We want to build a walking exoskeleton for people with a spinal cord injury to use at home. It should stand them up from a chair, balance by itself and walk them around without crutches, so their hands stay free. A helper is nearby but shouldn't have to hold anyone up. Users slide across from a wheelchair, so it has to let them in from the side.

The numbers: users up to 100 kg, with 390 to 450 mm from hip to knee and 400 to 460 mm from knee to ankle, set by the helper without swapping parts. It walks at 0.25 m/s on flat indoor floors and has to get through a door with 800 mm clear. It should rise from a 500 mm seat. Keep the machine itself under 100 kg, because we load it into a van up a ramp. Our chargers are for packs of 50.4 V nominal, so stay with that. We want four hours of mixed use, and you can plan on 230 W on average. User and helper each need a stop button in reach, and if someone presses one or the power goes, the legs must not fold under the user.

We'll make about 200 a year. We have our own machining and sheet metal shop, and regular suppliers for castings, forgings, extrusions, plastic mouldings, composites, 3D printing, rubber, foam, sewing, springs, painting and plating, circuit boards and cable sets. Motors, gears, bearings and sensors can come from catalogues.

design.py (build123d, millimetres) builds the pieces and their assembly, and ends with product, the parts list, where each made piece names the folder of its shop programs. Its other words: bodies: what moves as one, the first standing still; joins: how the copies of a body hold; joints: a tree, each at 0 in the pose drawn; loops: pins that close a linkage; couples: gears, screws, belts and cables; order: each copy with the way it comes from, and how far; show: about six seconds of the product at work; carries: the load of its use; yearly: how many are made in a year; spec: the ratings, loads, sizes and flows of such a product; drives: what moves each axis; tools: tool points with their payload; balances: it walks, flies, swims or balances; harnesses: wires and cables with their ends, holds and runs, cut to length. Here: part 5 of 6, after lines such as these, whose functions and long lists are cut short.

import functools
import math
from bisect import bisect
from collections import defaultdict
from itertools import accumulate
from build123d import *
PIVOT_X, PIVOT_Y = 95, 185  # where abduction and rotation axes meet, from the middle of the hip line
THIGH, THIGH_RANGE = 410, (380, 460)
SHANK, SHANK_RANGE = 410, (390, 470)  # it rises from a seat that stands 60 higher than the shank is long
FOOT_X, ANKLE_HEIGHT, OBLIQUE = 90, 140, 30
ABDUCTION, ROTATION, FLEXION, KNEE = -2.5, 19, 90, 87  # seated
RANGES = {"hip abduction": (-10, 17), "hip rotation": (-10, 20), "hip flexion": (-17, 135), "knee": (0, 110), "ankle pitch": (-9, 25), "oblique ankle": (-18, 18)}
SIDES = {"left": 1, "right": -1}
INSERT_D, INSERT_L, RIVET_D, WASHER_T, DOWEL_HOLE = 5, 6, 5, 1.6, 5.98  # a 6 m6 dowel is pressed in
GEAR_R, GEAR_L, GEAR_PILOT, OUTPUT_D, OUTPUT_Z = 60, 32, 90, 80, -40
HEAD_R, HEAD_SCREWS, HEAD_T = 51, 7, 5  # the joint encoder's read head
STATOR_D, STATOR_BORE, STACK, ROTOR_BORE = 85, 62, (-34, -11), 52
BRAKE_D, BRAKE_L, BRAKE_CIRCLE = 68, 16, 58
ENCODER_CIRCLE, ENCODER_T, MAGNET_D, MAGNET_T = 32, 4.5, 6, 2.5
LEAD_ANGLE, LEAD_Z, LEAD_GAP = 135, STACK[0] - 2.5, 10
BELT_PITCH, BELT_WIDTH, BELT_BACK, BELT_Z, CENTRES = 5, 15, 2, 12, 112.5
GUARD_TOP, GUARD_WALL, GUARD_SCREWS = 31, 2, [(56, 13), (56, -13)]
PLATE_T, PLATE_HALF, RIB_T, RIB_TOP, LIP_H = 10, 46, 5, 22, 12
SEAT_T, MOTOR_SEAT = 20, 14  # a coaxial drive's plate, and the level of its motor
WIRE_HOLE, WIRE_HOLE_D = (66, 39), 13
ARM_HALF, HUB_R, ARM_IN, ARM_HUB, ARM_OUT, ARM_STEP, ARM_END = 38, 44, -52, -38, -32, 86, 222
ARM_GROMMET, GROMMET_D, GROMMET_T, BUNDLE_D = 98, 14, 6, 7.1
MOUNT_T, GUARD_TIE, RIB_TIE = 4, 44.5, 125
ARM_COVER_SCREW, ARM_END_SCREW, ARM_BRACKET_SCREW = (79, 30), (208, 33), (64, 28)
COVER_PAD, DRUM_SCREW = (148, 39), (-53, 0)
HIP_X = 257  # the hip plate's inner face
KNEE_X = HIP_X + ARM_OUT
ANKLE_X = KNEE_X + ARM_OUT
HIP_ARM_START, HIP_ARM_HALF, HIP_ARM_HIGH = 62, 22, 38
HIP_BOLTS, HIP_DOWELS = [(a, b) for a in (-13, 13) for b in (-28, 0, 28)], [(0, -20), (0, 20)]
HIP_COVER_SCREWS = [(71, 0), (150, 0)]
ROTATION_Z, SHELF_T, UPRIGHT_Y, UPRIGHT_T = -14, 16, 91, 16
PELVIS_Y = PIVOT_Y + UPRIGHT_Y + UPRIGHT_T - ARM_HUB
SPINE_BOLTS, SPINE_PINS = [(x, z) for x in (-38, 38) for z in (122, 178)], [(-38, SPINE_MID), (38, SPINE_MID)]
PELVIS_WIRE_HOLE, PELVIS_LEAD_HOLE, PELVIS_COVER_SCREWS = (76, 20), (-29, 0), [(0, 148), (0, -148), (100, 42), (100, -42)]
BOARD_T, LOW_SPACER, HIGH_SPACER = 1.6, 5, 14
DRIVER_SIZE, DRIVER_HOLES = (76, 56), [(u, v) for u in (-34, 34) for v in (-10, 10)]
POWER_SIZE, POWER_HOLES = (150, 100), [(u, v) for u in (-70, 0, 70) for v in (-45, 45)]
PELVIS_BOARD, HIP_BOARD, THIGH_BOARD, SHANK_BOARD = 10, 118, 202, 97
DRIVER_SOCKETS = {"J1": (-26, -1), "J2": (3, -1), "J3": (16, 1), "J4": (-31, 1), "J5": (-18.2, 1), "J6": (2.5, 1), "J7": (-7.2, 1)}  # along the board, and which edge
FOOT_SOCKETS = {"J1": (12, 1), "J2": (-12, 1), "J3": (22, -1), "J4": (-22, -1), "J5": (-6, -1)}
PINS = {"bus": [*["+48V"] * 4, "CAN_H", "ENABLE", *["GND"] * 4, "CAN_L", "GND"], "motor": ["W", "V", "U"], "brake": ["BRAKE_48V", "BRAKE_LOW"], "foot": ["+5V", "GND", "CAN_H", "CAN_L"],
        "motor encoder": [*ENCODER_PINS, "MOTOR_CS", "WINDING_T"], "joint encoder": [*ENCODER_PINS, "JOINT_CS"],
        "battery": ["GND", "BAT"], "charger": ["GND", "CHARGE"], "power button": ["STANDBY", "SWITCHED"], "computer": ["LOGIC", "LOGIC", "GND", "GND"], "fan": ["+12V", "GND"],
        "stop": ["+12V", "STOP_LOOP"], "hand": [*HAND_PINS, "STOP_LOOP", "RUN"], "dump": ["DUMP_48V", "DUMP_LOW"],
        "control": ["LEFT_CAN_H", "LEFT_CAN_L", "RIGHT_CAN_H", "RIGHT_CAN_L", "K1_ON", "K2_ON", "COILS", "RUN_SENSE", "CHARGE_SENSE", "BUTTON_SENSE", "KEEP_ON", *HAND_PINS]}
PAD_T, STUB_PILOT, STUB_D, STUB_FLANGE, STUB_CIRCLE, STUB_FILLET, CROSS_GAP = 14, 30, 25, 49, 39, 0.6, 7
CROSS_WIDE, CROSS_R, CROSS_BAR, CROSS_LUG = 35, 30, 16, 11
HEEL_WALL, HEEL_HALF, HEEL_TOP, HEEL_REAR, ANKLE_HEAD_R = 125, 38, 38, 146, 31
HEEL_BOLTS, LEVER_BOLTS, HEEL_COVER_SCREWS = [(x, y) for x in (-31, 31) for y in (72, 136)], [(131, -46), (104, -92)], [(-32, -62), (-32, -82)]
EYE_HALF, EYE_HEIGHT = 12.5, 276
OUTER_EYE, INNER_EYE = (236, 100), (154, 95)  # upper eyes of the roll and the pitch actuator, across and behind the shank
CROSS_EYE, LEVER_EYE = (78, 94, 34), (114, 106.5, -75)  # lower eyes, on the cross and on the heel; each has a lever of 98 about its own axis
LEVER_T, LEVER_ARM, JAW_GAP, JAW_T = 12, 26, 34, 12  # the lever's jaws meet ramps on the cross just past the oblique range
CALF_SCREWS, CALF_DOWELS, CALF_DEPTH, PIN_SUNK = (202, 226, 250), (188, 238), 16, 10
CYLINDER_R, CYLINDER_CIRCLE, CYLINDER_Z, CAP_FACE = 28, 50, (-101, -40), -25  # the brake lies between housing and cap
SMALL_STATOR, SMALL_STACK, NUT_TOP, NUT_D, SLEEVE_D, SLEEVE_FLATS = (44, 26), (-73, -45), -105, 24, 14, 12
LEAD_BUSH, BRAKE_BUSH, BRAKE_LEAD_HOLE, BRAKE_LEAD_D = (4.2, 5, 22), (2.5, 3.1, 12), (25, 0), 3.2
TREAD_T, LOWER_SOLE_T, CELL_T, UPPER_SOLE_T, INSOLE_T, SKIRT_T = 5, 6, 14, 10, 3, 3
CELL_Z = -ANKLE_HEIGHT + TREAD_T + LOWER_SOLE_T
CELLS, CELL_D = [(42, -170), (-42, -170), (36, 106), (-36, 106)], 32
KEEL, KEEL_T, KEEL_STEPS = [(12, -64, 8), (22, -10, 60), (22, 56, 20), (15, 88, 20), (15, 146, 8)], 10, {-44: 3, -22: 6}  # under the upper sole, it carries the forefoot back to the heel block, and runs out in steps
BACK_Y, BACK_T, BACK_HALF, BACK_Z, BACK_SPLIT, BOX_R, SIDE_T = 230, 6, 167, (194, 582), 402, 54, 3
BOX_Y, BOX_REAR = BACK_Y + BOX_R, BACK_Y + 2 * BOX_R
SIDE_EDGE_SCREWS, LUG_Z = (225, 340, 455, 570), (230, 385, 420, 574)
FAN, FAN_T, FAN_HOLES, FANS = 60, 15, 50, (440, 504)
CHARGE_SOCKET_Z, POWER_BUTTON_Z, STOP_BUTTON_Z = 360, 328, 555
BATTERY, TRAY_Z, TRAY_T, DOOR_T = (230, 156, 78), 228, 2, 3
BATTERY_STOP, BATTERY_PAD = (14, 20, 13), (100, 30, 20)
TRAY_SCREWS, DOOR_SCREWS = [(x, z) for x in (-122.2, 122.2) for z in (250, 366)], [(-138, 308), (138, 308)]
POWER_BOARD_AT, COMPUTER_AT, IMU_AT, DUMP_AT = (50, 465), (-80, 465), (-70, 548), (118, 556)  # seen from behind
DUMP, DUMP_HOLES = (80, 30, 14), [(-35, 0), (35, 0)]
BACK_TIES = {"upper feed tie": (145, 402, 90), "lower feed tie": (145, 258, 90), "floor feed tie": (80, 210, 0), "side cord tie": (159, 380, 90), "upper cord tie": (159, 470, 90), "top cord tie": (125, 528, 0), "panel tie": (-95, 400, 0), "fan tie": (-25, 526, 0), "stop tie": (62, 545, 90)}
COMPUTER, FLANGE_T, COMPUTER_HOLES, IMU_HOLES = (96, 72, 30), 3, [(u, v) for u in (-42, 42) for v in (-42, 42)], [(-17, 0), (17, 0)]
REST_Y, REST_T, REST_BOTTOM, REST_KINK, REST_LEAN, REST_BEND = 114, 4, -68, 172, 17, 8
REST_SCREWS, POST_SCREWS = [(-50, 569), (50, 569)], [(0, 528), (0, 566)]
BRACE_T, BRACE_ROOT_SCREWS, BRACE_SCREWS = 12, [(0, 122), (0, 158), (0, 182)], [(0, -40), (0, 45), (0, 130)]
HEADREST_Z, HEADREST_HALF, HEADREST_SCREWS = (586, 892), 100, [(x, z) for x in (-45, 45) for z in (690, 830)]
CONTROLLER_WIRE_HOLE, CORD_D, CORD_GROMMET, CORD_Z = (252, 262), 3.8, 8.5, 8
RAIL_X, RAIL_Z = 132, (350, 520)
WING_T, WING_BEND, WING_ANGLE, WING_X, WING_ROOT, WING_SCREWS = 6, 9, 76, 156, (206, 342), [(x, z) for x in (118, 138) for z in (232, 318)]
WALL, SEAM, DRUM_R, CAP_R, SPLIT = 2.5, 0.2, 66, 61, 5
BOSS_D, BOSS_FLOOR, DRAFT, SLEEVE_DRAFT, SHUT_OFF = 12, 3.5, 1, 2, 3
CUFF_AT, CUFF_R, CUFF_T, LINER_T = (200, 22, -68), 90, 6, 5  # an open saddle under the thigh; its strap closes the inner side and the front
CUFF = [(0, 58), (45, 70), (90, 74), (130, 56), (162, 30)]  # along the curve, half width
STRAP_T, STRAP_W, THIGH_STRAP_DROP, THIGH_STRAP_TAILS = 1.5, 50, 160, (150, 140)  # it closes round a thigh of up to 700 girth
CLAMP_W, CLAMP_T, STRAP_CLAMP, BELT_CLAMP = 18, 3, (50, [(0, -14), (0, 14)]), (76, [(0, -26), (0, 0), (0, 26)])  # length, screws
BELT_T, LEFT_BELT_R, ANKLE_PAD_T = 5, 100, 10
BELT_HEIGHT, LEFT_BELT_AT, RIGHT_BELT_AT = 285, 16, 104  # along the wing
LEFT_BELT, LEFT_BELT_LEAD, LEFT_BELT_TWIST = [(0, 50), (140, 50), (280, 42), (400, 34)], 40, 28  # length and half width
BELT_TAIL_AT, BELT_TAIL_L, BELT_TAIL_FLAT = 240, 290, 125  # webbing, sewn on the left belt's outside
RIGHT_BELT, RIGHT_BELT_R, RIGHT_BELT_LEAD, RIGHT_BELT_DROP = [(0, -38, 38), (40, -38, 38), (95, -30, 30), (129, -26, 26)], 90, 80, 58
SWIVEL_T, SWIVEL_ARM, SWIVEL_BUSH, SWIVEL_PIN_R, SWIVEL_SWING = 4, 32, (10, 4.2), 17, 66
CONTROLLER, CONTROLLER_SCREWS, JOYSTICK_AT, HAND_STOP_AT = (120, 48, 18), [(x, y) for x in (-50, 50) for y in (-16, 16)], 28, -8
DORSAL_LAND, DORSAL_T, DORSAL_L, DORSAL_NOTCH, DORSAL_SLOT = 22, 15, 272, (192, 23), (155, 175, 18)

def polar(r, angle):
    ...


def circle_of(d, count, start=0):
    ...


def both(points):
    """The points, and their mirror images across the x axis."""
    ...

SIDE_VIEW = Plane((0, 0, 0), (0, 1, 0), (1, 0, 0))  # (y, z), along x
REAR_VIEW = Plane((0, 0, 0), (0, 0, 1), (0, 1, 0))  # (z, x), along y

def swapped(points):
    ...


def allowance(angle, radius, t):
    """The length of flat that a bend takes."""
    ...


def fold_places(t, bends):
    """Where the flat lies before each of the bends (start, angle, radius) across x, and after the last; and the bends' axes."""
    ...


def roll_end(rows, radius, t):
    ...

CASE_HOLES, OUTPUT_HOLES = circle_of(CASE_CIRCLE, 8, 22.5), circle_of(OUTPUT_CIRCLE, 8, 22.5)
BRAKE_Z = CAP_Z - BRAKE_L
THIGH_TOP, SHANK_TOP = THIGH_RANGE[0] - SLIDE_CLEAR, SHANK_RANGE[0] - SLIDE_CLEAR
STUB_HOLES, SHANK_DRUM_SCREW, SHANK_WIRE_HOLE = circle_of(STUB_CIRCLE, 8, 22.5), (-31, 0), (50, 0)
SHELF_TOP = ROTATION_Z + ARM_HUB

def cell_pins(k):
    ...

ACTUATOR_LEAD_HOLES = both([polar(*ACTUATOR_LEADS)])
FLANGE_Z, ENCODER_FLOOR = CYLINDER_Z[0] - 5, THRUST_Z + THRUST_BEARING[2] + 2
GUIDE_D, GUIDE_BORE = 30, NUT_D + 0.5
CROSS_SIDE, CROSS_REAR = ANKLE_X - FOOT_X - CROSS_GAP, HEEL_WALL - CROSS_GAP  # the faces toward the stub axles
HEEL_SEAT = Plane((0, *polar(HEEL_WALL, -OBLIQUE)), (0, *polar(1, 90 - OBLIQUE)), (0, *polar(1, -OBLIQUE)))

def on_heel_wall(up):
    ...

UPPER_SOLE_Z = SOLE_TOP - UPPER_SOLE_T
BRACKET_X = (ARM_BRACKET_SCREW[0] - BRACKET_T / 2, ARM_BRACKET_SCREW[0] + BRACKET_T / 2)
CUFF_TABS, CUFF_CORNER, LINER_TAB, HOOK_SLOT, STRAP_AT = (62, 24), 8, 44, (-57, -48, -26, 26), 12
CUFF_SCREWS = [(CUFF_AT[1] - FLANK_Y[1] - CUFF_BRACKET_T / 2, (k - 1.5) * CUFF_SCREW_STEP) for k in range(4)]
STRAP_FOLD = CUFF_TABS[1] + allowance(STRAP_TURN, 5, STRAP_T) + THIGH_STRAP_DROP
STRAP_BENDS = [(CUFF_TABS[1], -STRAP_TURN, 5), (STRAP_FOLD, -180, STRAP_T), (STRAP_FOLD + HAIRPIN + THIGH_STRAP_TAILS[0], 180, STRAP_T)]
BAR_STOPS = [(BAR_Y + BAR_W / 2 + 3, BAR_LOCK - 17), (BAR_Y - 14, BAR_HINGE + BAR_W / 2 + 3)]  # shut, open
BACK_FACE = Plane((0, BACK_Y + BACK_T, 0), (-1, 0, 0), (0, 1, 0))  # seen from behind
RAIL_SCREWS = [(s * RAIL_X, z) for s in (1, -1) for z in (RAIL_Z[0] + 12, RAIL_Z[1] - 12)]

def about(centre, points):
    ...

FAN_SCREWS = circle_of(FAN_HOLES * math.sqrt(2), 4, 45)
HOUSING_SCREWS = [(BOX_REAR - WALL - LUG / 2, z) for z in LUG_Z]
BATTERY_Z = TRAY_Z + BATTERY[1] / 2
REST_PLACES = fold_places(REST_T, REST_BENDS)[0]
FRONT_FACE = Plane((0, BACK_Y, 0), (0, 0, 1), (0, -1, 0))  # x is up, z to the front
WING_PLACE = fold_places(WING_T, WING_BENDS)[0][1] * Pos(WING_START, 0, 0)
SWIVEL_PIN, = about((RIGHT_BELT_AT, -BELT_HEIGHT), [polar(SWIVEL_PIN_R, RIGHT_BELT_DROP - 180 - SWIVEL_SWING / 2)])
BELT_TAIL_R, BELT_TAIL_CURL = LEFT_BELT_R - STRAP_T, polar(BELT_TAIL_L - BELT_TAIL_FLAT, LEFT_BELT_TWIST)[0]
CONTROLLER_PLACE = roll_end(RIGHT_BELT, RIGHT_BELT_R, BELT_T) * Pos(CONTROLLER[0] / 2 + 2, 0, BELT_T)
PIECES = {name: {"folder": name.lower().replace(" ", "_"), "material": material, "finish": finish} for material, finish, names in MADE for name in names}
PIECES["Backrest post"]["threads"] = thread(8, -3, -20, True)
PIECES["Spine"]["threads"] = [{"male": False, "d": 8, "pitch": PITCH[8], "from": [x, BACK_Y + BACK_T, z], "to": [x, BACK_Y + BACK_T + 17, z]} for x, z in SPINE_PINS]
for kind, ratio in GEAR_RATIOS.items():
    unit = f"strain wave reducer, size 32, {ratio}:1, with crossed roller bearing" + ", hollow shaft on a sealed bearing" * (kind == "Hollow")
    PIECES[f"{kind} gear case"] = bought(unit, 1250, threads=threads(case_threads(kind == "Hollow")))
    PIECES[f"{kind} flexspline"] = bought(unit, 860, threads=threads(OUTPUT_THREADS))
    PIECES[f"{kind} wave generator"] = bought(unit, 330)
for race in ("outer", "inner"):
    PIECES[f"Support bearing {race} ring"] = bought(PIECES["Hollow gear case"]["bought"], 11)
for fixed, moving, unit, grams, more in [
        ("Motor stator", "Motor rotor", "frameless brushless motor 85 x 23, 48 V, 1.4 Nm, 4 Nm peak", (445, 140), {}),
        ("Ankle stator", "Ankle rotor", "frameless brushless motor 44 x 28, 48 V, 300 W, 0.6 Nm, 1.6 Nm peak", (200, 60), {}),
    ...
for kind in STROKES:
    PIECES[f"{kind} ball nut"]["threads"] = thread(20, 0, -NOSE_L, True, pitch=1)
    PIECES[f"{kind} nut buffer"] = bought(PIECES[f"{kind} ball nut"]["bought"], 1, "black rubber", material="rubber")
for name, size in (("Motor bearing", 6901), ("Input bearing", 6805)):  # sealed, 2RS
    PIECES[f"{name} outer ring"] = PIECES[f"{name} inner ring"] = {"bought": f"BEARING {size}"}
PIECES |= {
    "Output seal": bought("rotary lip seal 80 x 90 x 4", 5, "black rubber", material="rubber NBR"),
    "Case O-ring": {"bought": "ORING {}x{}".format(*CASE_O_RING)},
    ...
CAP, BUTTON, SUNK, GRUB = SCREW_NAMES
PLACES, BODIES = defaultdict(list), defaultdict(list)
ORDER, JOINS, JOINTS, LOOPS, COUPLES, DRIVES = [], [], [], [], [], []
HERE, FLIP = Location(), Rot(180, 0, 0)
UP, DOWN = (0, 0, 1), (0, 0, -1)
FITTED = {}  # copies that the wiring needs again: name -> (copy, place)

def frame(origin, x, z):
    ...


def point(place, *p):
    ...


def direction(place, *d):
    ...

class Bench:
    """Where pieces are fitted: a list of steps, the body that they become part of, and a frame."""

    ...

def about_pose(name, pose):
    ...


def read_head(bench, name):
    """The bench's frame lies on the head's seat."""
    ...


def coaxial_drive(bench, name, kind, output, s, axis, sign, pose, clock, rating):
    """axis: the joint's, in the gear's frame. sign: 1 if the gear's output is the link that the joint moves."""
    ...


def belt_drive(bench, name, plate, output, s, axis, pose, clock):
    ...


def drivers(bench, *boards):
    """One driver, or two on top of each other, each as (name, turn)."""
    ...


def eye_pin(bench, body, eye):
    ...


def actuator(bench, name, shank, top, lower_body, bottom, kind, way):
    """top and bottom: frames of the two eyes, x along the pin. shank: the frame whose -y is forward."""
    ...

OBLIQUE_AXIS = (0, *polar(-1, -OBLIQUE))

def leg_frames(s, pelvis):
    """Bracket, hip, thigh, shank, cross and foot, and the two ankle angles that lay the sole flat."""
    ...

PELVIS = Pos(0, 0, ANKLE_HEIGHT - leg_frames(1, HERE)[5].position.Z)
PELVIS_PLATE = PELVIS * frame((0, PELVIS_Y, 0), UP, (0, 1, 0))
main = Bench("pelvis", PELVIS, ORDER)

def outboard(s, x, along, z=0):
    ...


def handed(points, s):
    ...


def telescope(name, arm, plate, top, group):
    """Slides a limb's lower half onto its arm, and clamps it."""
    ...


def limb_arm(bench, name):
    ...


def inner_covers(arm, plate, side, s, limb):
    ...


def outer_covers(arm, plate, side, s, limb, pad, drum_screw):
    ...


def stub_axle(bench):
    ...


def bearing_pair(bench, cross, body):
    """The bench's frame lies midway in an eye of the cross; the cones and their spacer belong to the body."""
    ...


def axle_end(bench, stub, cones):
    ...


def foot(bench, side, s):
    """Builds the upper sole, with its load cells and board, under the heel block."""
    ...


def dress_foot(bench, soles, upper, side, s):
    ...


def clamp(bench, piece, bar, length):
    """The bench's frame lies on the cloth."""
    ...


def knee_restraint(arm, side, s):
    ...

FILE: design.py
def leg(side, s):
    """Fits one leg's frame and drives; gives what closes it once it is wired."""
    bracket_frame, hip_frame, thigh_frame, shank_frame, cross_frame, foot_frame, pitch, roll = leg_frames(s, PELVIS)
    bracket, hip, upper_thigh, thigh, upper_shank, shank, cross, foot_body = (f"{side} {n}" for n in ("hip bracket", "hip", "upper thigh", "thigh", "upper shank", "shank", "ankle cross", "foot"))
    abduction, rotation, flexion, knee, ankle_pitch, oblique = (f"{side} {n}" for n in RANGES)
    hand = side.title()

    # Abduction: the bracket
    on_bracket = main.on(bracket, bracket_frame)
    on_bracket.keep(bracket, on_bracket.put("Hip bracket", (0, -1, 0), 30))
    on_bracket.at(REAR_VIEW.location).screws(CAP, 6, 25, UPRIGHT_Y, OUTPUT_HOLES, DOWN)
    on_bracket.joint(abduction, "hinge", "pelvis", bracket, (0, -s, 0), range=about_pose("hip abduction", ABDUCTION))

    # Rotation and flexion: the hip link
    link = Bench(hip, hip_frame, name=hip)
    pivot = link.at(Pos(s * PIVOT_X, PIVOT_Y, ROTATION_Z))
    arm = pivot.at(Rot(0, 0, 90 - 90 * s))
    hip_arm = arm.keep(f"{side} hip arm", arm.put("Hip arm"))
    coaxial_drive(pivot.at(Rot(0, 0, -90)), rotation, "Rotation", bracket, s, (0, 0, s), -1, ROTATION, -135 * s, {"rated": 95, "peak": 180, "speed": 90})
    drivers(link.at(frame((s * (PIVOT_X + HIP_BOARD), PIVOT_Y + HIP_ARM_HALF, 0), (1, 0, 0), (0, 1, 0))), (rotation, 0), (flexion, 0))
    for key, angle in (("hip tie", 135), ("hip rear tie", 45)):
        arm.mount(f"{side} {key}", hip_arm, Rot(0, 0, angle * s) * Pos(GEAR_R - 6.8, 0, SEAT_T) * Rot(0, 0, 90))
    hip_gear = outboard(s, HIP_X, (0, 1, 0))
    link.at(hip_gear).dowels(6, 20, -10.5, [(PIVOT_Y + a, b) for a, b in HIP_DOWELS], hip_arm)
    plate = link.aside(f"{side} hip plate", hip_gear)
    belt_drive(plate, flexion, plate.keep(f"{side} hip plate", plate.put("Hip plate")), upper_thigh, s, (0, 0, -s), FLEXION, -45 * s)
    link.at(hip_gear).fit(plate, UP, 70)
    link.at(hip_gear).screws(CAP, 6, 16, 5, [(PIVOT_Y + a, b) for a, b in HIP_BOLTS])
    on_bracket.fit(link, UP, 20)
    on_bracket.screws(CAP, 6, 16, SHELF_TOP - SHELF_T + 6.5, OUTPUT_HOLES, DOWN)
    on_bracket.joint(rotation, "hinge", bracket, hip, (0, 0, s), range=about_pose("hip rotation", ROTATION))

    # Thigh and knee
    thigh_arm = main.on(upper_thigh, thigh_frame * outboard(s, HIP_X, DOWN))
    thigh_plate = main.on(thigh, thigh_frame * outboard(s, KNEE_X, UP, -THIGH))
    arm = limb_arm(thigh_arm, thigh)
    thigh_arm.joint(flexion, "hinge", hip, upper_thigh, (0, 0, -s), range=about_pose("hip flexion", FLEXION))
    group = thigh_plate.aside(thigh)
    thigh_copy = group.keep(f"{thigh} plate", group.put("Thigh plate"))
    group.mount(f"{knee} tie", thigh_copy, Pos(WIRE_HOLE[0] + 20, s * WIRE_HOLE[1], PLATE_T))
    belt_drive(group, knee, thigh_copy, upper_shank, s, (0, 0, s), KNEE, 135 * s)
    drivers(group.at(Pos(THIGH_BOARD, 0, PLATE_T) * Rot(0, 0, 90)), (knee, 0))
    telescope(thigh, arm, thigh_plate, THIGH_TOP, group)
    on_hip, hip_screws = main.on(hip, hip_frame), [(s * (PIVOT_X + x), PIVOT_Y + y) for x, y in HIP_COVER_SCREWS]
    on_hip.put(f"{hand} hip top cover", UP, 70)
    on_hip.screws(BUTTON, 4, 10, HIP_ARM_HIGH + BOSS_FLOOR, hip_screws, UP, 30)
    inner_covers(thigh_arm, thigh_plate, side, s, "thigh")

    # Shank
    shank_arm = main.on(upper_shank, shank_frame * outboard(s, KNEE_X, DOWN))
    shank_plate = main.on(shank, shank_frame * outboard(s, ANKLE_X, UP, -SHANK))
    arm = limb_arm(shank_arm, shank)
    shank_arm.joint(knee, "hinge", thigh, upper_shank, (0, 0, s), range=about_pose("knee", KNEE))
    group = shank_plate.aside(shank)
    shank_copy = group.keep(f"{shank} plate", group.put("Shank plate"))
    stub = stub_axle(group)
    read_head(group.at(Pos(ANKLE_HEAD_R, 0, 0) * FLIP), ankle_pitch)
    drivers(group.at(Pos(SHANK_BOARD, 0, PLATE_T) * Rot(0, 0, 90)), (ankle_pitch, 0), (oblique, 0))
    rear = group.at(frame((0, -s * PLATE_HALF, PLATE_T / 2), (1, 0, 0), (0, -s, 0)))
    rear.dowels(6, 20, -10.5, [(x, 0) for x in CALF_DOWELS], shank_copy)
    group.put(f"{hand} calf bracket", (0, -s, 0), 15)
    rear.screws(CAP, 6, 30, CALF_DEPTH, [(x, 0) for x in CALF_SCREWS])
    telescope(shank, arm, shank_plate, SHANK_TOP, group)

    # Ankle
    tilted = cross_frame * Rot(-OBLIQUE, 0, 0)
    group = Bench(cross, tilted, name=cross)
    cross_copy, inner = group.keep(cross, group.put(f"{hand} ankle cross")), []
    for key, place in (("top", Pos(0, 0, CROSS_BAR) * Rot(0, 0, 90 - 45 * s)), ("bottom", Pos(0, 0, -CROSS_BAR) * FLIP)):
        group.mount(f"{cross} {key} tie", cross_copy, Pos(s * (CROSS_SIDE - CROSS_WIDE / 2), 62, 0) * place)
    for face, body in ((outboard(s, CROSS_SIDE, UP), shank), (REAR_VIEW.offset(CROSS_REAR).location, foot_body)):
        inner.append(bearing_pair(group.at(face * Pos(0, 0, -CROSS_WIDE / 2)), cross_copy, body))
        group.at(face).put("Ankle encoder ring", travel=5, glue=cross_copy)
    shank_plate.fit(group, DOWN, 45)
    axle_end(shank_plate, stub, inner[0])
    shank_plate.joint(ankle_pitch, "hinge", shank, cross, (0, 0, -s), range=about_pose("ankle pitch", pitch), after={oblique: 0})  # both cylinders run, so that the foot stays level
    on_foot = main.on(foot_body, foot_frame)
    group = on_foot.aside(f"{side} heel")
    heel = group.keep(f"{side} heel", group.put("Heel block"))
    group.mount(f"{side} heel tie", heel, HEEL_SEAT.location * frame((HEEL_TOP, 0, 9), (0, 1, 0), (1, 0, 0)))
    group.mount(f"{side} ledge tie", heel, Pos(0, 68.5, on_heel_wall(-35)[1]))
    stub = stub_axle(group.at(HEEL_SEAT.location))
    read_head(group.at(HEEL_SEAT.location * Pos(ANKLE_HEAD_R, 0, 0) * FLIP), oblique)
    on_foot.at(HEEL_SEAT.location).fit(group, UP, 45)
    axle_end(on_foot.at(HEEL_SEAT.location), stub, inner[1])
    on_foot.joint(oblique, "hinge", cross, foot_body, [s * v for v in OBLIQUE_AXIS], range=about_pose("oblique ankle", roll))
    on_foot.put(f"{hand} heel lever", (s, 0, 0), 60)
    on_foot.at(SIDE_VIEW.location).screws(CAP, 8, 25, s * (HEEL_HALF + LEVER_T), LEVER_BOLTS, UP if s > 0 else DOWN)
    eye = lambda at, pin: shank_frame * frame((s * at[0], at[1], EYE_HEIGHT - SHANK), pin, UP)
    on_shank = main.on(shank, shank_frame)
    lower = tilted * frame((s * CROSS_EYE[0], *CROSS_EYE[1:]), (s, 0, 0), UP)
    by = actuator(on_shank, ankle_pitch, shank_frame, eye(INNER_EYE, (0, 1, 0)), cross, lower, "Pitch", (0, 1, 0))
    eye_pin(main, cross, lower)
    DRIVES.append({"joint": ankle_pitch, "by": by, "rated": 75, "peak": 190, "speed": 100, "brake": True})
    lower = foot_frame * frame((s * LEVER_EYE[0], *LEVER_EYE[1:]), (0, -1, 0), UP)
    by = actuator(on_shank, oblique, shank_frame, eye(OUTER_EYE, (s, 0, 0)), foot_body, lower, "Roll", (s, 0, 0))
    eye_pin(main, foot_body, lower)
    DRIVES.append({"joint": oblique, "by": by, "rated": 35, "peak": 90, "speed": 100, "brake": True, "with": ankle_pitch})
    soles, upper = foot(on_foot, side, s)

    def close():
        group = shank_arm.aside(f"{side} knee bracket")
        knee_bracket = group.put(f"{hand} knee bracket")
        group.at(SIDE_VIEW.location).many("Stop pin", [Pos(s * y, z, BRACKET_X[1] - PLATE_T) for y, z in BAR_STOPS], travel=22, press=knee_bracket)
        shank_arm.fit(group, (0, -s, 0), 110)
        shank_arm.screws(CAP, 5, 16, ARM_IN - 5, both([ARM_BRACKET_SCREW]), DOWN)
        inner_covers(shank_arm, shank_plate, side, s, "shank")
        outer_covers(thigh_arm, thigh_plate, side, s, "thigh", PLATE_T, DRUM_SCREW)
        outer_covers(shank_arm, shank_plate, side, s, "shank", PAD_T, SHANK_DRUM_SCREW)
        on_hip.put(f"{hand} hip bottom cover", DOWN, 70)
        on_hip.screws(BUTTON, 4, 10, -HIP_ARM_HIGH - BOSS_FLOOR, hip_screws, DOWN, 30)
        cuff = thigh_plate.at(frame((CUFF_AT[0], s * CUFF_AT[1], CUFF_AT[2]), (0, -s, 0), DOWN))
        group = cuff.aside(f"{side} cuff")
        shell = group.put("Thigh cuff")
        end = group.at(roll_end(CUFF, CUFF_R, CUFF_T) * Pos(0, 0, -STRAP_T))
        strap = end.put("Thigh strap", DOWN, 10)
        clamp(end.at(Pos(STRAP_AT, 0, 0) * FLIP), "Strap clamp", STRAP_CLAMP, 10)
        end.at(fold_places(STRAP_T, STRAP_BENDS)[0][1] * Pos(STRAP_FOLD, 0, STRAP_T) * Rot(0, 180, 0)).put("Strap buckle", DOWN, 10, sew=strap)  # the strap runs under its cam, and its end is sewn back
        cuff.fit(group, UP, 10)
        cuff.screws(SUNK, 6, 20, CUFF_T, CUFF_SCREWS, lock=True)
        cuff.put("Cuff liner", (-0.7, 0, 0.7), 20, Pos(0, 0, CUFF_T), glue=shell)
        knee_restraint(shank_arm, side, s)
        dress_foot(on_foot, soles, upper, side, s)

    return close

# ---------------------------------------------------------------- Pelvis and back unit
def pelvis():
    plate = main.on("pelvis", PELVIS_PLATE)
    copy = plate.keep("pelvis plate", plate.put("Pelvis plate"))
    plate.mount("pelvis tie", copy, Pos(116, -4, SEAT_T))
    for side, s in SIDES.items():
        hole = plate.at(Pos(*handed([PELVIS_WIRE_HOLE], s)[0], SEAT_T))
        hole.keep(f"{side} pelvis grommet", hole.put("Grommet", travel=15, place=FLIP, snap=copy), FLIP)
        coaxial_drive(plate.at(Pos(0, s * PIVOT_X, 0)), f"{side} hip abduction", "Abduction", f"{side} hip bracket", s, (0, 0, -s), 1, ABDUCTION, 135 * s, {"rated": 150, "peak": 350, "speed": 90})
    drivers(plate.at(Pos(PELVIS_BOARD, 0, SEAT_T) * Rot(0, 0, 90)), ("left hip abduction", 0), ("right hip abduction", 0))


def panel_part(bench, piece, t, nut="Panel nut", nut_t=8):
    bench.keep(piece, bench.put(piece, travel=35))
    bench.put(nut, DOWN, 32, Pos(0, 0, -t - nut_t))


def lugs(bench, housing, places):
    for place in places:
        lug = bench.aside(f"lug {len(PLACES['Housing lug']) + 1}", place)
        block_copy = lug.put("Housing lug")
        lug.put("Insert", travel=10, press=block_copy)
        bench.fit(lug, (0, -1, 0), 12)
        JOINS.append([block_copy, housing, "glue"])


def side_lugs(lower):
    return [frame((s * BACK_HALF, y, z), UP, (s, 0, 0)) for s in (1, -1) for y, z in HOUSING_SCREWS if (z < BACK_SPLIT) == lower]


def back_frame():
    spine = main.aside("spine")
    spine.at(REAR_VIEW.location).dowels(8, 24, PELVIS_Y - 12, swapped(SPINE_PINS), spine.keep("spine", spine.put("Spine")))
    main.fit(spine, (0, -1, 0), 20)
    main.at(REAR_VIEW.location).screws(CAP, 8, 25, PELVIS_Y + 11, swapped(SPINE_BOLTS))
    group = main.aside("back plate")
    back_plate = group.put("Back plate")
    group.put("Lumbar brace", (0, -1, 0), 10)
    group.at(BACK_FACE.location).screws(SUNK, 6, 20, 0, BRACE_ROOT_SCREWS, lock=True)
    main.fit(group, (0, -1, 0), 20)
    front = main.at(FRONT_FACE.location)
    front.screws(CAP, 8, 20, 0, swapped(SPINE_BOLTS))
    front.many("Backrest post", [Pos(z, x, 0) for x, z in SPINE_PINS], travel=25)
    rear = main.at(BACK_FACE.location)
    main.put("Battery tray", (0, 1, 0), 10, frame((0, BACK_Y + BACK_T + 2 * TRAY_T, TRAY_Z - TRAY_T), (0, -1, 0), UP))
    rear.many("Battery stop", [Pos(x, z, TRAY_T) for x, z in TRAY_SCREWS])
    rear.screws(CAP, 5, 20, TRAY_T + BATTERY_STOP[2], TRAY_SCREWS)
    for key, (x, z, turn) in BACK_TIES.items():
        rear.mount(key, back_plate, Pos(x, z, 0) * Rot(0, 0, turn))
    board = rear.at(Pos(*POWER_BOARD_AT, 0))
    board.spacers(LOW_SPACER, 0, POWER_HOLES)
    board.keep("power board", board.put("Power board", place=Pos(0, 0, LOW_SPACER)), Pos(0, 0, LOW_SPACER))
    board.screws(CAP, 3, 12, LOW_SPACER + BOARD_T, POWER_HOLES)
    for piece, at, holes in (("Computer", COMPUTER_AT, COMPUTER_HOLES), ("Dump resistor", DUMP_AT, DUMP_HOLES), ("Inertial unit", IMU_AT, IMU_HOLES)):
        rear.keep(piece, rear.put(piece, place=Pos(*at, 0)), Pos(*at, 0))
        rear.screws(CAP, 3, 8, FLANGE_T, about(at, holes))
    for side, s in SIDES.items():
        group = main.aside(f"{side} side plate")
        side_copy = group.put(f"{side.title()} side plate", place=Pos(s * BACK_HALF - SIDE_T * (s < 0), 0, 0))
        if s > 0:
            for z in FANS:
                fan = group.at(frame((BACK_HALF, BOX_Y, z), UP, (-1, 0, 0)))
                fan.keep(f"fan {z}", fan.put("Fan", travel=10))
                fan.screws(BUTTON, 4, 10, -SIDE_T, FAN_SCREWS, DOWN)
            for piece, z in (("Charge socket", CHARGE_SOCKET_Z), ("Power button", POWER_BUTTON_Z)):
                panel_part(group.at(frame((BACK_HALF + SIDE_T, BOX_Y, z), (0, 1, 0), (1, 0, 0))), piece, SIDE_T)
        else:
            hole = group.at(frame((-BACK_HALF - SIDE_T, *CONTROLLER_WIRE_HOLE), UP, (1, 0, 0)))
            hole.keep("cord grommet", hole.put("Cord grommet", DOWN, 10, snap=side_copy))
        main.fit(group, (s, 0, 0), 40)
        main.at(SIDE_VIEW.location).screws(BUTTON, 3, 10, s * (BACK_HALF + SIDE_T), [(BACK_Y + BACK_T / 2, z) for z in SIDE_EDGE_SCREWS], UP if s > 0 else DOWN)


def left_belt(root):
    """The bench's frame lies on the wing, under the middle of the clamp."""
    belt = root.at(Pos(LEFT_BELT_LEAD, 0, 0) * Rot(0, 0, -LEFT_BELT_TWIST))
    belt_copy = belt.put("Left belt", travel=10)
    clamp(root.at(Pos(0, 0, BELT_T)), "Belt clamp", BELT_CLAMP, 12)
    (along, across), (_, end) = polar(BELT_TAIL_AT, LEFT_BELT_TWIST), polar(BELT_TAIL_L - BELT_TAIL_FLAT, LEFT_BELT_TWIST)
    tail = belt.at(roll_end([(along,)], LEFT_BELT_R, BELT_T) * Pos(0, across, BELT_T))
    strap = tail.put("Belt tail", (-0.6, 0, 0.8), 15, sew=belt_copy)
    tip = roll_end([(BELT_TAIL_CURL,)], BELT_TAIL_R, STRAP_T) * Pos(0, end, 0) * Rot(0, 0, LEFT_BELT_TWIST) * Pos(BELT_TAIL_FLAT - 12, 0, 0)
    tail.at(tip * Rot(0, 0, 180)).put("Strap buckle", DOWN, 10, sew=strap)  # the strap runs under its cam, and its end is sewn back


def right_belt(pivot):
    """The bench's frame lies on the wing, at the swivel's screw."""
    swivel = pivot.at(Pos(0, 0, WASHER_T), "right belt")
    pivot.put("Swivel washer", travel=10)
    pivot.put("Swivel bush", travel=10, place=Pos(0, 0, WASHER_T))
    swivel.put("Belt swivel", travel=10)
    pivot.put("Swivel washer", travel=10, place=Pos(0, 0, WASHER_T + SWIVEL_BUSH[1]))
    pivot.screws(BUTTON, 6, 12, 2 * WASHER_T + SWIVEL_BUSH[1], lock=True)
    pivot.joint(swivel.body, "hinge", pivot.body, swivel.body, range=[0, SWIVEL_SWING], holds_by="hand")  # open, it hangs on its pin
    belt = swivel.at(Pos(SWIVEL_ARM + RIGHT_BELT_LEAD, 0, SWIVEL_T))
    belt_copy = belt.keep("right belt", belt.put("Right belt", travel=10))
    clamp(belt.at(Pos(-RIGHT_BELT_LEAD, 0, BELT_T)), "Belt clamp", BELT_CLAMP, 12)
    belt.at(CONTROLLER_PLACE).put("Belt ring", DOWN, 10, Pos(CONTROLLER[0] / 2, 0, -BELT_T), sew=belt_copy)  # in a loop of the belt's end
    case = belt.aside("hand controller", CONTROLLER_PLACE)
    shell = case.put("Controller case")
    hole = case.at(frame((-CONTROLLER[0] / 2, 0, CORD_Z), UP, (1, 0, 0)))
    hole.keep("controller grommet", hole.put("Cord grommet", DOWN, 10, snap=shell))
    panel_part(case.at(Pos(JOYSTICK_AT, 0, CONTROLLER[2])), "Joystick", WALL)
    panel_part(case.at(Pos(HAND_STOP_AT, 0, CONTROLLER[2])), "Hand stop", WALL)
    case.put("Controller floor", DOWN, 10)
    belt.at(CONTROLLER_PLACE).fit(case, UP, 10)
    belt.at(CONTROLLER_PLACE).standard("Tapping screw", "TAPPING 2.9x16", -BELT_T, CONTROLLER_SCREWS, DOWN, 18)


def wing(side, s):
    root, hand = frame((0, BACK_Y, 0), (s, 0, 0), (0, -1, 0)), side.title()
    group = main.aside(f"{side} wing", root)
    plate = group.keep(f"{side} wing", group.put(f"{hand} wing"))
    blade = group.at(WING_PLACE)
    if s > 0:
        left_belt(blade.at(Pos(LEFT_BELT_AT, BELT_HEIGHT, 0) * FLIP))
    else:
        blade.mount("wing tie", plate, Pos(44, -250, 0) * FLIP)
        blade.dowels(6, 12, WING_T - 12, [SWIVEL_PIN], plate)
        right_belt(blade.at(Pos(RIGHT_BELT_AT, -BELT_HEIGHT, 0) * Rot(0, 0, RIGHT_BELT_DROP) * FLIP))
    main.at(root).fit(group, UP, 10)
    main.at(root).screws(BUTTON, 6, 12, WING_T, handed(WING_SCREWS, s), lock=True)
    main.at(root * WING_PLACE).put(f"{hand} wing pad", travel=10, place=Pos(0, 0, WING_T), glue=plate)


def close_back():
    main.keep("Battery", main.at(BACK_FACE.location).put("Battery", travel=110, place=Pos(0, BATTERY_Z, TRAY_T)), BACK_FACE.location * Pos(0, BATTERY_Z, TRAY_T))
    group = main.aside("battery housing")
    housing = group.put("Battery housing", place=frame((0, 0, BACK_Z[0]), (0, 1, 0), UP))
    lugs(group, housing, side_lugs(True) + [frame((x, BOX_REAR - WALL, z), UP, (0, 1, 0)) for x, z in DOOR_SCREWS])
    main.fit(group, (0, 1, 0), 110)
    group = main.aside("hood")
    lugs(group, group.put("Hood", place=frame((0, BOX_REAR, 0), UP, (0, -1, 0))), side_lugs(False))
    panel_part(group.at(frame((0, BOX_REAR, STOP_BUTTON_Z), UP, (0, 1, 0))), "Stop button", WALL, "Stop button nut", 5)
    main.fit(group, (0, 1, 0), 115)
    for s in (1, -1):
        main.at(SIDE_VIEW.location).screws(BUTTON, 4, 10, s * (BACK_HALF + SIDE_T), HOUSING_SCREWS, UP if s > 0 else DOWN)
    door = main.aside("battery door", frame((0, BOX_REAR, BATTERY_Z), (-1, 0, 0), (0, 1, 0)))
    lid = door.put("Battery door")
    door.many("Battery pad", [frame((x, 0, 0), (0, 1, 0), (1, 0, 0)) * FLIP for x in (-95, 95)], DOWN, 10, glue=lid)
    main.fit(door, (0, 1, 0), 35)
    main.at(REAR_VIEW.location).screws(BUTTON, 4, 12, BOX_REAR + DOOR_T, swapped(DOOR_SCREWS))
    plate = main.on("pelvis", PELVIS_PLATE)
    plate.put("Pelvis cover", travel=100)
    plate.screws(BUTTON, 4, 10, SEAT_T + BOSS_FLOOR, PELVIS_COVER_SCREWS)


def rests():
    """The pads hold by hook-and-loop tape, so that they come off for cleaning and free the screws under them; "glue" stands for it"""
    front = main.at(FRONT_FACE.location)
    for s in (1, -1):
        front.put("Strap rail", travel=10, place=Pos(RAIL_Z[0], s * RAIL_X, 0))
    front.screws(CAP, 5, 16, 11, swapped(RAIL_SCREWS))
    group = front.aside("headrest")
    paddle = group.put("Headrest plate")
    group.put("Headrest shell", DOWN, 10)
    group.screws(BUTTON, 4, 8, -BOSS_FLOOR, swapped(HEADREST_SCREWS), DOWN)
    front.fit(group, UP, 30)
    front.screws(BUTTON, 6, 12, BACK_T, swapped(POST_SCREWS))
    rest = main.at(frame((0, REST_Y, 0), UP, (0, -1, 0)))
    plate = rest.put("Backrest plate", travel=20)
    rest.screws(SUNK, 5, 16, REST_T, swapped(SPINE_PINS + BRACE_SCREWS))
    front.screws(BUTTON, 6, 10, REST_T, swapped(REST_SCREWS))
    rest.put("Lumbar pad", travel=10, place=Pos(REST_BOTTOM, 0, REST_T), glue=plate)
    lean = rest.at(REST_PLACES[1] * Pos(REST_KINK + allowance(REST_LEAN, REST_BEND, REST_T), 0, REST_T))
    cushion_copy = lean.put("Back cushion", travel=10, glue=plate)
    lean.put("Dorsal pad", travel=10, place=Pos(0, 0, DORSAL_LAND), glue=cushion_copy)
    front.put("Headrest", travel=10, place=Pos(HEADREST_Z[0], 0, BACK_T), glue=paddle)


pelvis()
closers = [leg(side, s) for side, s in SIDES.items()]
for close_leg in closers:
    close_leg()
back_frame()
for side, s in SIDES.items():
    wing(side, s)
close_back()
rests()
for length in (12, 16):  # round the soles, stainless
    PIECES[f"Button screw M5x{length}, thread lock"]["finish"] = "steel"


# ================================================================ Wiring
# Rails     BAT 50.4 V (58.8 V full), 28 A from the battery through F1 30 A, two relays and a 20 A fuse for each leg (18 A); a chopper holds it under 62.5 V with the dump resistor (6 A, F6 7 A).
#           LOGIC 1 A through F5 2 A to the computer: the power button turns it on, and then only asks for a shutdown, as the board holds it on while the computer says so or the drives are live;
#           12 V, 1 A from the power board for the relay coils and both fans;
#           5 V from each driver for its encoders, and from the computer for the inertial unit and the joystick. The charger comes in through F4 7 A and a diode.
# Drivers   One for each of the twelve motors: J3 phases (10 A, 29 A for seconds; ankles 6 A), J4 motor encoder (and the ankle motors' thermistor), J5 joint encoder,
#           J6 brake (fused at 0.5 A), J7 foot board (oblique ankle).
# Leg bus   Power, a twisted CAN pair and ENABLE, chained J2 to J1: power board, abduction, rotation, flexion, knee, ankle pitch, oblique ankle. It crosses hip and knee through their gears' tubes.
# Sensors   Four load cells to each foot board, whose bus plug has five ways so that it fits no cell's socket; the inertial unit, the joystick and the battery's BMS to the computer.
# Stop      The buttons on the hood (J8) and on the hand controller (J12) lie in series. Either makes the computer set both feet down and halt;
#           one second later the power board cuts the drives by itself, and all twelve brakes close, as ENABLE gates each brake's switch as well as each bridge.
# Start     K1 charges the bus through 10 ohm; the drivers' own supplies stay off below 34 V, and K2 closes on about 2 V.
#           The computer switches both from the coils' supply, and ENABLE rises with K2, once the drivers are powered.
HARNESSES = []
BUS_WIRES = ([("AWG20 silicone red", 4.5)] * 4 + [("AWG26 silicone yellow, twisted pair", 0.1), ("AWG26 silicone white", 0.1)]
             + [("AWG20 silicone black", 4.5)] * 4 + [("AWG26 silicone green, twisted pair", 0.1), ("AWG26 silicone black", 0.1)])
COLOURS = ("red", "black", "yellow", "green", "blue", "white", "orange", "violet")
FINE_WIRES = [(f"AWG28 PTFE {colour}", 0.1) for colour in COLOURS * 2]
SENSOR_PINS = {"inertial unit": ["+5V", "GND", "IMU_TX", "IMU_RX"], "battery": ["+5V", "GND", "BMS_CAN_H", "BMS_CAN_L"]}


def pair(size, amps, *colours):
    return [(f"AWG{size} silicone {colour}", amps) for colour in colours or ("red", "black")]


def socket(key, ref, **more):
    return {"board": FITTED[key][0], "ref": ref, **more}


def terminal(key, by, at, out, row, **more):
    copy, place = FITTED[key]
    return {"on": copy, "by": by, "at": point(place, *at), "out": direction(place, *out), "row": direction(place, *row), **more}


def unit_lead(key, at, out=(1, 0, 0), row=(0, 1, 0), pitch=0.8):
    return terminal(key, "lead", at, out, row, pitch=pitch)


def spot(place, at, along):
    return {"at": point(place, *at), "along": direction(place, *Vector(along).normalized())}


def tie_round(key, at, along):
    copy, place = FITTED[key]
    return {"tie": copy, **spot(place, at, along)}


def tie(key, d, across=0):
    """A bundle of diameter d on a tie mount."""
    return tie_round(key, (0, across, MOUNT_T + d / 2), (1, 0, 0))


def tape(key, at, along, s=1):
    copy, place = FITTED[key]
    return {"by": "tape", "on": copy, **spot(place, (at[0], s * at[1], at[2]), (along[0], s * along[1], along[2]))}


def grip(key, t=GROMMET_T):
    copy, place = FITTED[key]
    return {"by": copy, **spot(place, (0, 0, t / 2), UP)}


def way(place, s=1):
    """Turns points in a frame, or in a kept copy's, into the product's; s gives y its hand."""
    place = FITTED[place][1] if isinstance(place, str) else place
    return lambda *points: [point(place, x, s * y, z) for x, y, z in points]


def wires(a, b, nets, kinds, far_nets=None):
    return [[net if net == far else f"{net}>{far}", f"{a}.{k}", f"{b}.{k}", *kind] for k, (net, far, kind) in enumerate(zip(nets, far_nets or nets, kinds), 1)]


def harness(name, after, ends, holds, runs, cover="ties", braided=(), bare=(), **conductors):
    """Each run names ends and holds, with points between them; the free lengths go in behind the names. braided: the runs that lie in the open. bare: those that twist."""
    lengths = iter(FREE_LENGTHS.get(name, [0] * 20))
    runs = [[item for step in run[:-1] for item in ((step, next(lengths)) if isinstance(step, str) else (step,))] + run[-1:] for run in runs]
    runs = [{"via": run, "cover": "braid" if k in braided else cover} if cover and k not in bare else run for k, run in enumerate(runs)]
    HARNESSES.append({"name": name, "after": after, "ends": ends, "holds": holds, "runs": runs, **conductors})


def link(name, after, a, b, route, nets, kinds, braided=(), cover="ties", bare=()):
    """A harness between two ends; its holds stand among the points of its route."""
    holds, runs = {}, [["a"]]
    for step in route:
        if isinstance(step, dict):
            holds[key := f"h{len(holds) + 1}"] = step
            runs[-1:] = [[*runs[-1], key], [key]]
        else:
            runs[-1].append(step)
    runs[-1].append("b")
    harness(name, after, {"a": a, "b": b}, holds, runs, cover, braided, bare, wires=wires("a", "b", nets, kinds))


def drive_leads(name, ankle=False):
    """For each lead of a drive: its unit's end, its driver's socket, its nets and its wires. The plugs go on once the leads are threaded."""
    ends = {"motor": (unit_lead(f"{name} stator", (STATOR_D / 2 - 2.5, 0, LEAD_Z), pitch=2.4), "J3"), "motor encoder": (unit_lead(f"{name} motor encoder", (8, 0, -ENCODER_T / 2)), "J4"),
            "joint encoder": (unit_lead(f"{name} head", (7, 0, HEAD_T / 2)), "J5")}
    if ankle:
        for what, key, centre, z, d in zip(ends, ("stator", "motor encoder"), ACTUATOR_LEAD_HOLES, (SMALL_STACK[0] - 4.5, ENCODER_FLOOR), (1.8, 1.9)):
            pins = way(f"{name} {key}")(*((*p, z) for p in about(centre, circle_of(d, len(PINS[what])))))
            ends[what] = terminal(f"{name} {key}", "lead", (*centre, z), DOWN, (0, 1, 0), pins={str(k): p for k, p in enumerate(pins, 1)}), ends[what][1]
    ends["brake"] = unit_lead(f"{name} brake", *(((*BRAKE_LEAD_HOLE, CYLINDER_Z[1]), DOWN) if ankle else ((BRAKE_D / 2, 0, BRAKE_Z + 6),))), "J6"
    phase, amps = ("AWG20 PTFE", 6) if ankle else ("AWG18 silicone", 10)
    kinds = {"motor": [(f"{phase} {colour}", amps) for colour in ("blue", "yellow", "red")], "brake": [(kind, 0.2) for kind, _ in FINE_WIRES], "motor encoder": FINE_WIRES[:7 if ankle else 6]}
    return {what: (end, socket(f"{name} driver", ref, fitted_in_place=True, keyed="label"), PINS[what], kinds.get(what, FINE_WIRES)) for what, (end, ref) in ends.items()}


def lay_leads(name, after, routes, ankle=False):
    """Each lead goes its own way to the driver."""
    leads = drive_leads(name, ankle)
    for what, route in routes.items():
        a, b, nets, kinds = leads[what]
        link(f"{name} {what}", after, a, b, route, nets, kinds, (0, 1) if ankle and what != "joint encoder" else (), "twisted" if what == "motor" else "ties")


def ahead(name, ref, *offsets):
    """Points before a driver's socket: along its edge, out from the edge, above the board."""
    u, edge = DRIVER_SOCKETS[ref]
    return way(f"{name} driver")(*((u + du, edge * (DRIVER_SIZE[1] / 2 + out), z) for du, out, z in offsets))


def bus(start, end, after, route, braided=(), bare=(), **more):
    link(f"{end} bus", after, socket(f"{start} driver", "J2"), socket(f"{end} driver", "J1", **more), route, PINS["bus"], BUS_WIRES, braided, bare=bare)


def jumper(lower, upper):
    bus(lower, upper, FITTED[f"{upper} driver"][0], ahead(lower, "J2", (-4, 19, 7), (-15, 24, 13), (-26, 19, 19)))


def bus_through_gear(start, end, limb, before, slack):
    """Over a belt guard, through the gear's tube, along the arm's groove and through its grommet; then slack for the limb's length.
    From the guard's tie to the grommet the wires lie loose, so that each twists by itself, and they are tied off untwisted with the joint in the middle of its range."""
    guard, level = f"{start} guard", GUARD_TOP + BUNDLE_D / 2
    route = [*before, tape(guard, (CENTRES + 18, 0, level), (1, 0, 0)), tie_round(guard, (GUARD_TIE, 0, level), (1, 0, 0)), *way(guard)((16, 0, level + 1), (3, 0, level - 9), (0, 0, 0)),
             *way(f"{limb} arm")((1, 0, -36), (14, 0, -48.5), (50, 0, -48.5), (86, 0, -50), (96, 0, -46)), grip(f"{limb} grommet"), *way(f"{limb} plate")(*slack)]
    bus(start, end, f"@{limb}", route, bare=[2], fitted_in_place=True)


def wire_hip(side, s):
    abduction, rotation, flexion = (f"{side} {n}" for n in list(RANGES)[:3])
    plate, arm, stage = way("pelvis plate", s), way(FITTED[f"{side} hip arm"][1] * Pos(0, 0, -ROTATION_Z), s), way(f"{side} hip plate", s)
    under_arm = lambda x, d: tape(f"{side} hip arm", (x, 3.5 - HIP_ARM_HALF, -HIP_ARM_HIGH - ROTATION_Z - d / 2), (0, 1, 0), s)
    behind_arm = lambda x, d: tape(f"{side} hip arm", (x, HIP_ARM_HALF + d / 2, -16), (0.4, 0, -1), s)
    lay_leads(abduction, FITTED[f"{abduction} driver"][0], {
        "motor": plate((-42, 53, 49), (-51, 36, 45)) + ahead(abduction, "J3", (8 * s, 30, 4.5)),
        "motor encoder": plate((-22, 73, 75), (-36, 52, 68)) + ahead(abduction, "J4", (8 * s, 18, 5)),
        "brake": plate((-33, 62, 66), (-44, 40, 60)) + ahead(abduction, "J6", (4 * s, 18, 5)),
        "joint encoder": [*plate((36, 38, -32), (20, 21, -8)), tape("pelvis plate", (-2, 6, 9.8), (-1, 0, 0), s), *plate((-22, 3, 7), (-29, 1, 14))] + ahead(abduction, "J5", (8, 14, 2))})
    lay_leads(rotation, FITTED[f"{rotation} driver"][0], {
        "motor": [*arm((41, 41, 33), (56, 44, 13), (63, 38, -14)), behind_arm(68, 4.8), *arm((84, 28, -50))] + ahead(rotation, "J3", (-14 * s, 26, 4.5)),
        "motor encoder": [*arm((25, 25, 60), (42, 40, 54), (60, 42, 22), (70, 34, -14)), behind_arm(75, 2.3)] + ahead(rotation, "J4", (-4 * s, 13, 3.7)),
        "brake": [*arm((33, 33, 51), (50, 40, 40), (66, 40, 12), (75, 33, -14)), behind_arm(80, 1.6)] + ahead(rotation, "J6", (-8 * s, 15, 3.7)),
        "joint encoder": arm((60, -35, -47), (84, -12, -44)) + ahead(rotation, "J5", (0, 14, -4))})
    lay_leads(flexion, f"@{side} hip plate", {
        "motor": [*stage((152, -39, -34)), under_arm(132, 4.8), *stage((205, -50, -32))] + ahead(flexion, "J3", (0, 26, -4)),
        "brake": [*stage((150, -36, -51)), under_arm(112, 1.6), *stage((205, -43, -48))] + ahead(flexion, "J6", (0, 14, -3)),
        "motor encoder": [*stage((140, -27, -60)), under_arm(104, 2.3), *stage((205, -43, -56))] + ahead(flexion, "J4", (0, 14, -3)),
        "joint encoder": [*stage((54, 37, -31), (62, 20, -22), (64, -12, -22), (85, -41, -22), (112, -48, -22)), under_arm(139, 2.3), *stage((205, -43, -26))] + ahead(flexion, "J5", (0, 14, -3))})
    loop = way(PELVIS)((s * 20, 300, 74), (s * 12, 262, 48)) + arm((-80, 36, 15), (-62, 22, 13), (-50, 25, 13))
    route = [*plate((60, 8, 44 - 6 * s), (73, 18, 34)), grip(f"{side} pelvis grommet"), *loop, tie(f"{side} hip tie", BUNDLE_D), *arm((0, 53, 12)), tie(f"{side} hip rear tie", BUNDLE_D), *arm((56, 28, 26))]
    bus(abduction, rotation, f"@{side} hip", route + ahead(rotation, "J1", (-22 * s, 24, -2), (-5 * s, 23, 4)), [1], fitted_in_place=True)
    jumper(rotation, flexion)
    before = ahead(flexion, "J2", (0, 22, 0)) + stage((205, 56, -34), (188, 54, -10), (182, 50, 25), (162, 18, 34.5))
    bus_through_gear(flexion, f"{side} knee", f"{side} thigh", before, [(310, 4, 18), (298, 22, 26), (280, 26, 27), (272, 5, 28), (268, -20, 26), (252, -27, 22)])


def wire_knee(side, s):
    knee, (x, y) = f"{side} knee", WIRE_HOLE
    plate = way(f"{side} thigh plate", s)

    def route(ref, start, across, d):
        """Through the plate, over the tie mount and round the belt guard; across: its place in the bundle."""
        shared = [*plate((x + across / 2, y + across, -10), (x + 1, y + across, 6), (x + 9, y + across, 15)), tie(f"{knee} tie", d, s * across), *plate((118, 35, 19 + across), (136, 27, 21 + across))]
        return plate(*start) + shared + plate((150, 12, 22)) * (s * DRIVER_SOCKETS[ref][0] < 0) + ahead(knee, ref, (4 * s, 22 if ref == "J3" else 15, 4))

    lay_leads(knee, FITTED[f"{knee} driver"][0], {"motor": route("J3", [(74, 37, -33)], 0.8, 4.8), "brake": route("J6", [(78, 34, -49), (67, 36, -32)], -2.4, 1.6),
                                                  "motor encoder": route("J4", [(90, 22, -60), (72, 39, -53), (67, 43, -30)], 4.4, 2.3), "joint encoder": route("J5", [(57, 38, -30)], -4.4, 2.3)})
    before = way(f"{side} thigh plate")((247, 8, 21), (251, 19, 24), (244, 28, 28), (228, 28, 32), (198, 14, 31), (165, 2, 32))
    bus_through_gear(knee, f"{side} ankle pitch", f"{side} shank", before, [(310, 2, 18), (296, 22, 28), (268, 28, 32), (246, 8, 34), (232, -24, 32), (205, -27, 28), (165, -24, 22)])

def wire_ankle(side, s):
    pitch, oblique, place = f"{side} ankle pitch", f"{side} oblique ankle", FITTED[f"{side} shank plate"][1]
    plate, heel_place = way(place, s), FITTED[f"{side} heel"][1]
    jumper(pitch, oblique)
    lay_leads(pitch, FITTED[f"{pitch} driver"][0], {"joint encoder": plate((44, 0, -5), (50, 0, 4)) + ahead(pitch, "J5", (6, 16, 2))}, True)

    def route(name, ref, hole, d, outside, y, z):
        """Out of an actuator, tied to its tube; a loop to the shank's rib, where y and z are its place in the tie; then beside the boards."""
        (a, b), tube = hole, f"{name} guide"
        strap = tie_round(tube, (*polar(GUIDE_D / 2 + d / 2, 2 * b), FLANGE_Z - 22), DOWN)
        rib = tie_round(f"{side} shank plate", (RIB_TIE, -s * y, z), (-1, 0.2 * s, 0))
        level = z + 9 * (name == oblique)
        return [*way(tube)((a, b, FLANGE_Z + 10), (a, b, FLANGE_Z - 2)), strap, *plate((150, -64, outside)), rib, *plate((100, -43, level), (74, -41, level), (58, -36, level)),
                *ahead(name, ref, (-8 * s, 26, 4.5) if ref == "J3" else (-3 * s, 15, 4))]

    for name, outside, motor_at, encoder_at, brake_at in ((pitch, 14, (45.4, RIB_TOP + 1.6), (47.3, RIB_TOP - 3.9), (39.8, RIB_TOP - 1.4)), (oblique, 30, (42.2, RIB_TOP + 1.6), (43.8, RIB_TOP + 4), (39.6, RIB_TOP + 0.9))):
        lay_leads(name, f"@{name} actuator", {"motor": route(name, "J3", ACTUATOR_LEAD_HOLES[0], 3.2, outside, *motor_at), "motor encoder": route(name, "J4", ACTUATOR_LEAD_HOLES[1], 2.5, outside - 3, *encoder_at),
                                              "brake": route(name, "J6", BRAKE_LEAD_HOLE, 1.6, outside + 3 if name == oblique else RIB_TOP + 2, *brake_at)}, True)
    foot_way = lambda *points: way(heel_place)(*((s * x, y, z) for x, y, z in points))
    a, b, nets, kinds = drive_leads(oblique, True)["joint encoder"]
    ends = {"head": a, "J5": b, "J7": socket(f"{oblique} driver", "J7"), "foot": socket(f"{side} foot board", "J5")}
    holds = {"join": spot(place, (*SHANK_WIRE_HOLE, 16), DOWN), "top": tie(f"{side} ankle cross top tie", 3), "bottom": tie(f"{side} ankle cross bottom tie", 3), "heel": tie(f"{side} heel tie", 2.3),
             "ledge": tie(f"{side} ledge tie", 3), "flank": tape(f"{side} heel", (-s * (HEEL_HALF + 1.2), 118, -66), (0, -0.5, -1)), "sole": grip(f"{side} sole grommet", UPPER_SOLE_T),
             "deck": tape(f"{side} sole", (-s * 42, -10, UPPER_SOLE_Z - 1), (0, 1, 0))}
    round_cross = way(f"{side} ankle cross")(*((s * (CROSS_SIDE + out), y, z) for out, y, z in ((0, 72, 20), (5, 69, 0), (1, 63, -19))))
    runs = [["J5", *ahead(oblique, "J5", (4, 14, 2)), "join"], ["J7", *ahead(oblique, "J7", (2, 14, 2)), "join"],
            ["join", *plate((50, 0, -4), (48, -6, -20), (28, -24, -28)), "top", *round_cross, "bottom"], ["bottom", *foot_way((52, 50, -56), (34, 62, -82)), "ledge"],
            ["ledge", *foot_way((-34, 72, -89), (-42, 98, -86)), "flank", *foot_way((-42, 130, -42), (-30, 135, -29)), "heel", *foot_way((14, 130, -24), (6, 122, -18)), "head"],
            ["ledge", *foot_way((-36, 68, -88), (-47, 73, -94)), "sole", *way(f"{side} sole")((-s * 46, 66, CELL_Z + 6)), "deck", *way(f"{side} sole")((-s * 28, -56, CELL_Z + 5), (-6, -70, CELL_Z + 6)), "foot"]]
    harness(f"{side} foot", f"@{side} sole", ends, holds, runs, braided=(2, 3), wires=wires("head", "J5", nets, kinds) + wires("J7", "foot", PINS["foot"], FINE_WIRES))
    for k, (x, y) in enumerate(CELLS):
        _, edge = FOOT_SOCKETS[f"J{k + 1}"]
        dab = tape(f"{side} sole", (math.copysign(KEEL[1][0] + 6, x), 10, UPPER_SOLE_Z - 1), (0, 1, 0))
        link(f"{side} load cell {k + 1}", FITTED[f"{side} foot board"][0], unit_lead(f"{side} cell {k}", (0, edge * CELL_D / 2, CELL_T / 2), (0, edge, 0), (1, 0, 0)), socket(f"{side} foot board", f"J{k + 1}"),
             [dab] * (edge < 0), cell_pins(k), FINE_WIRES)
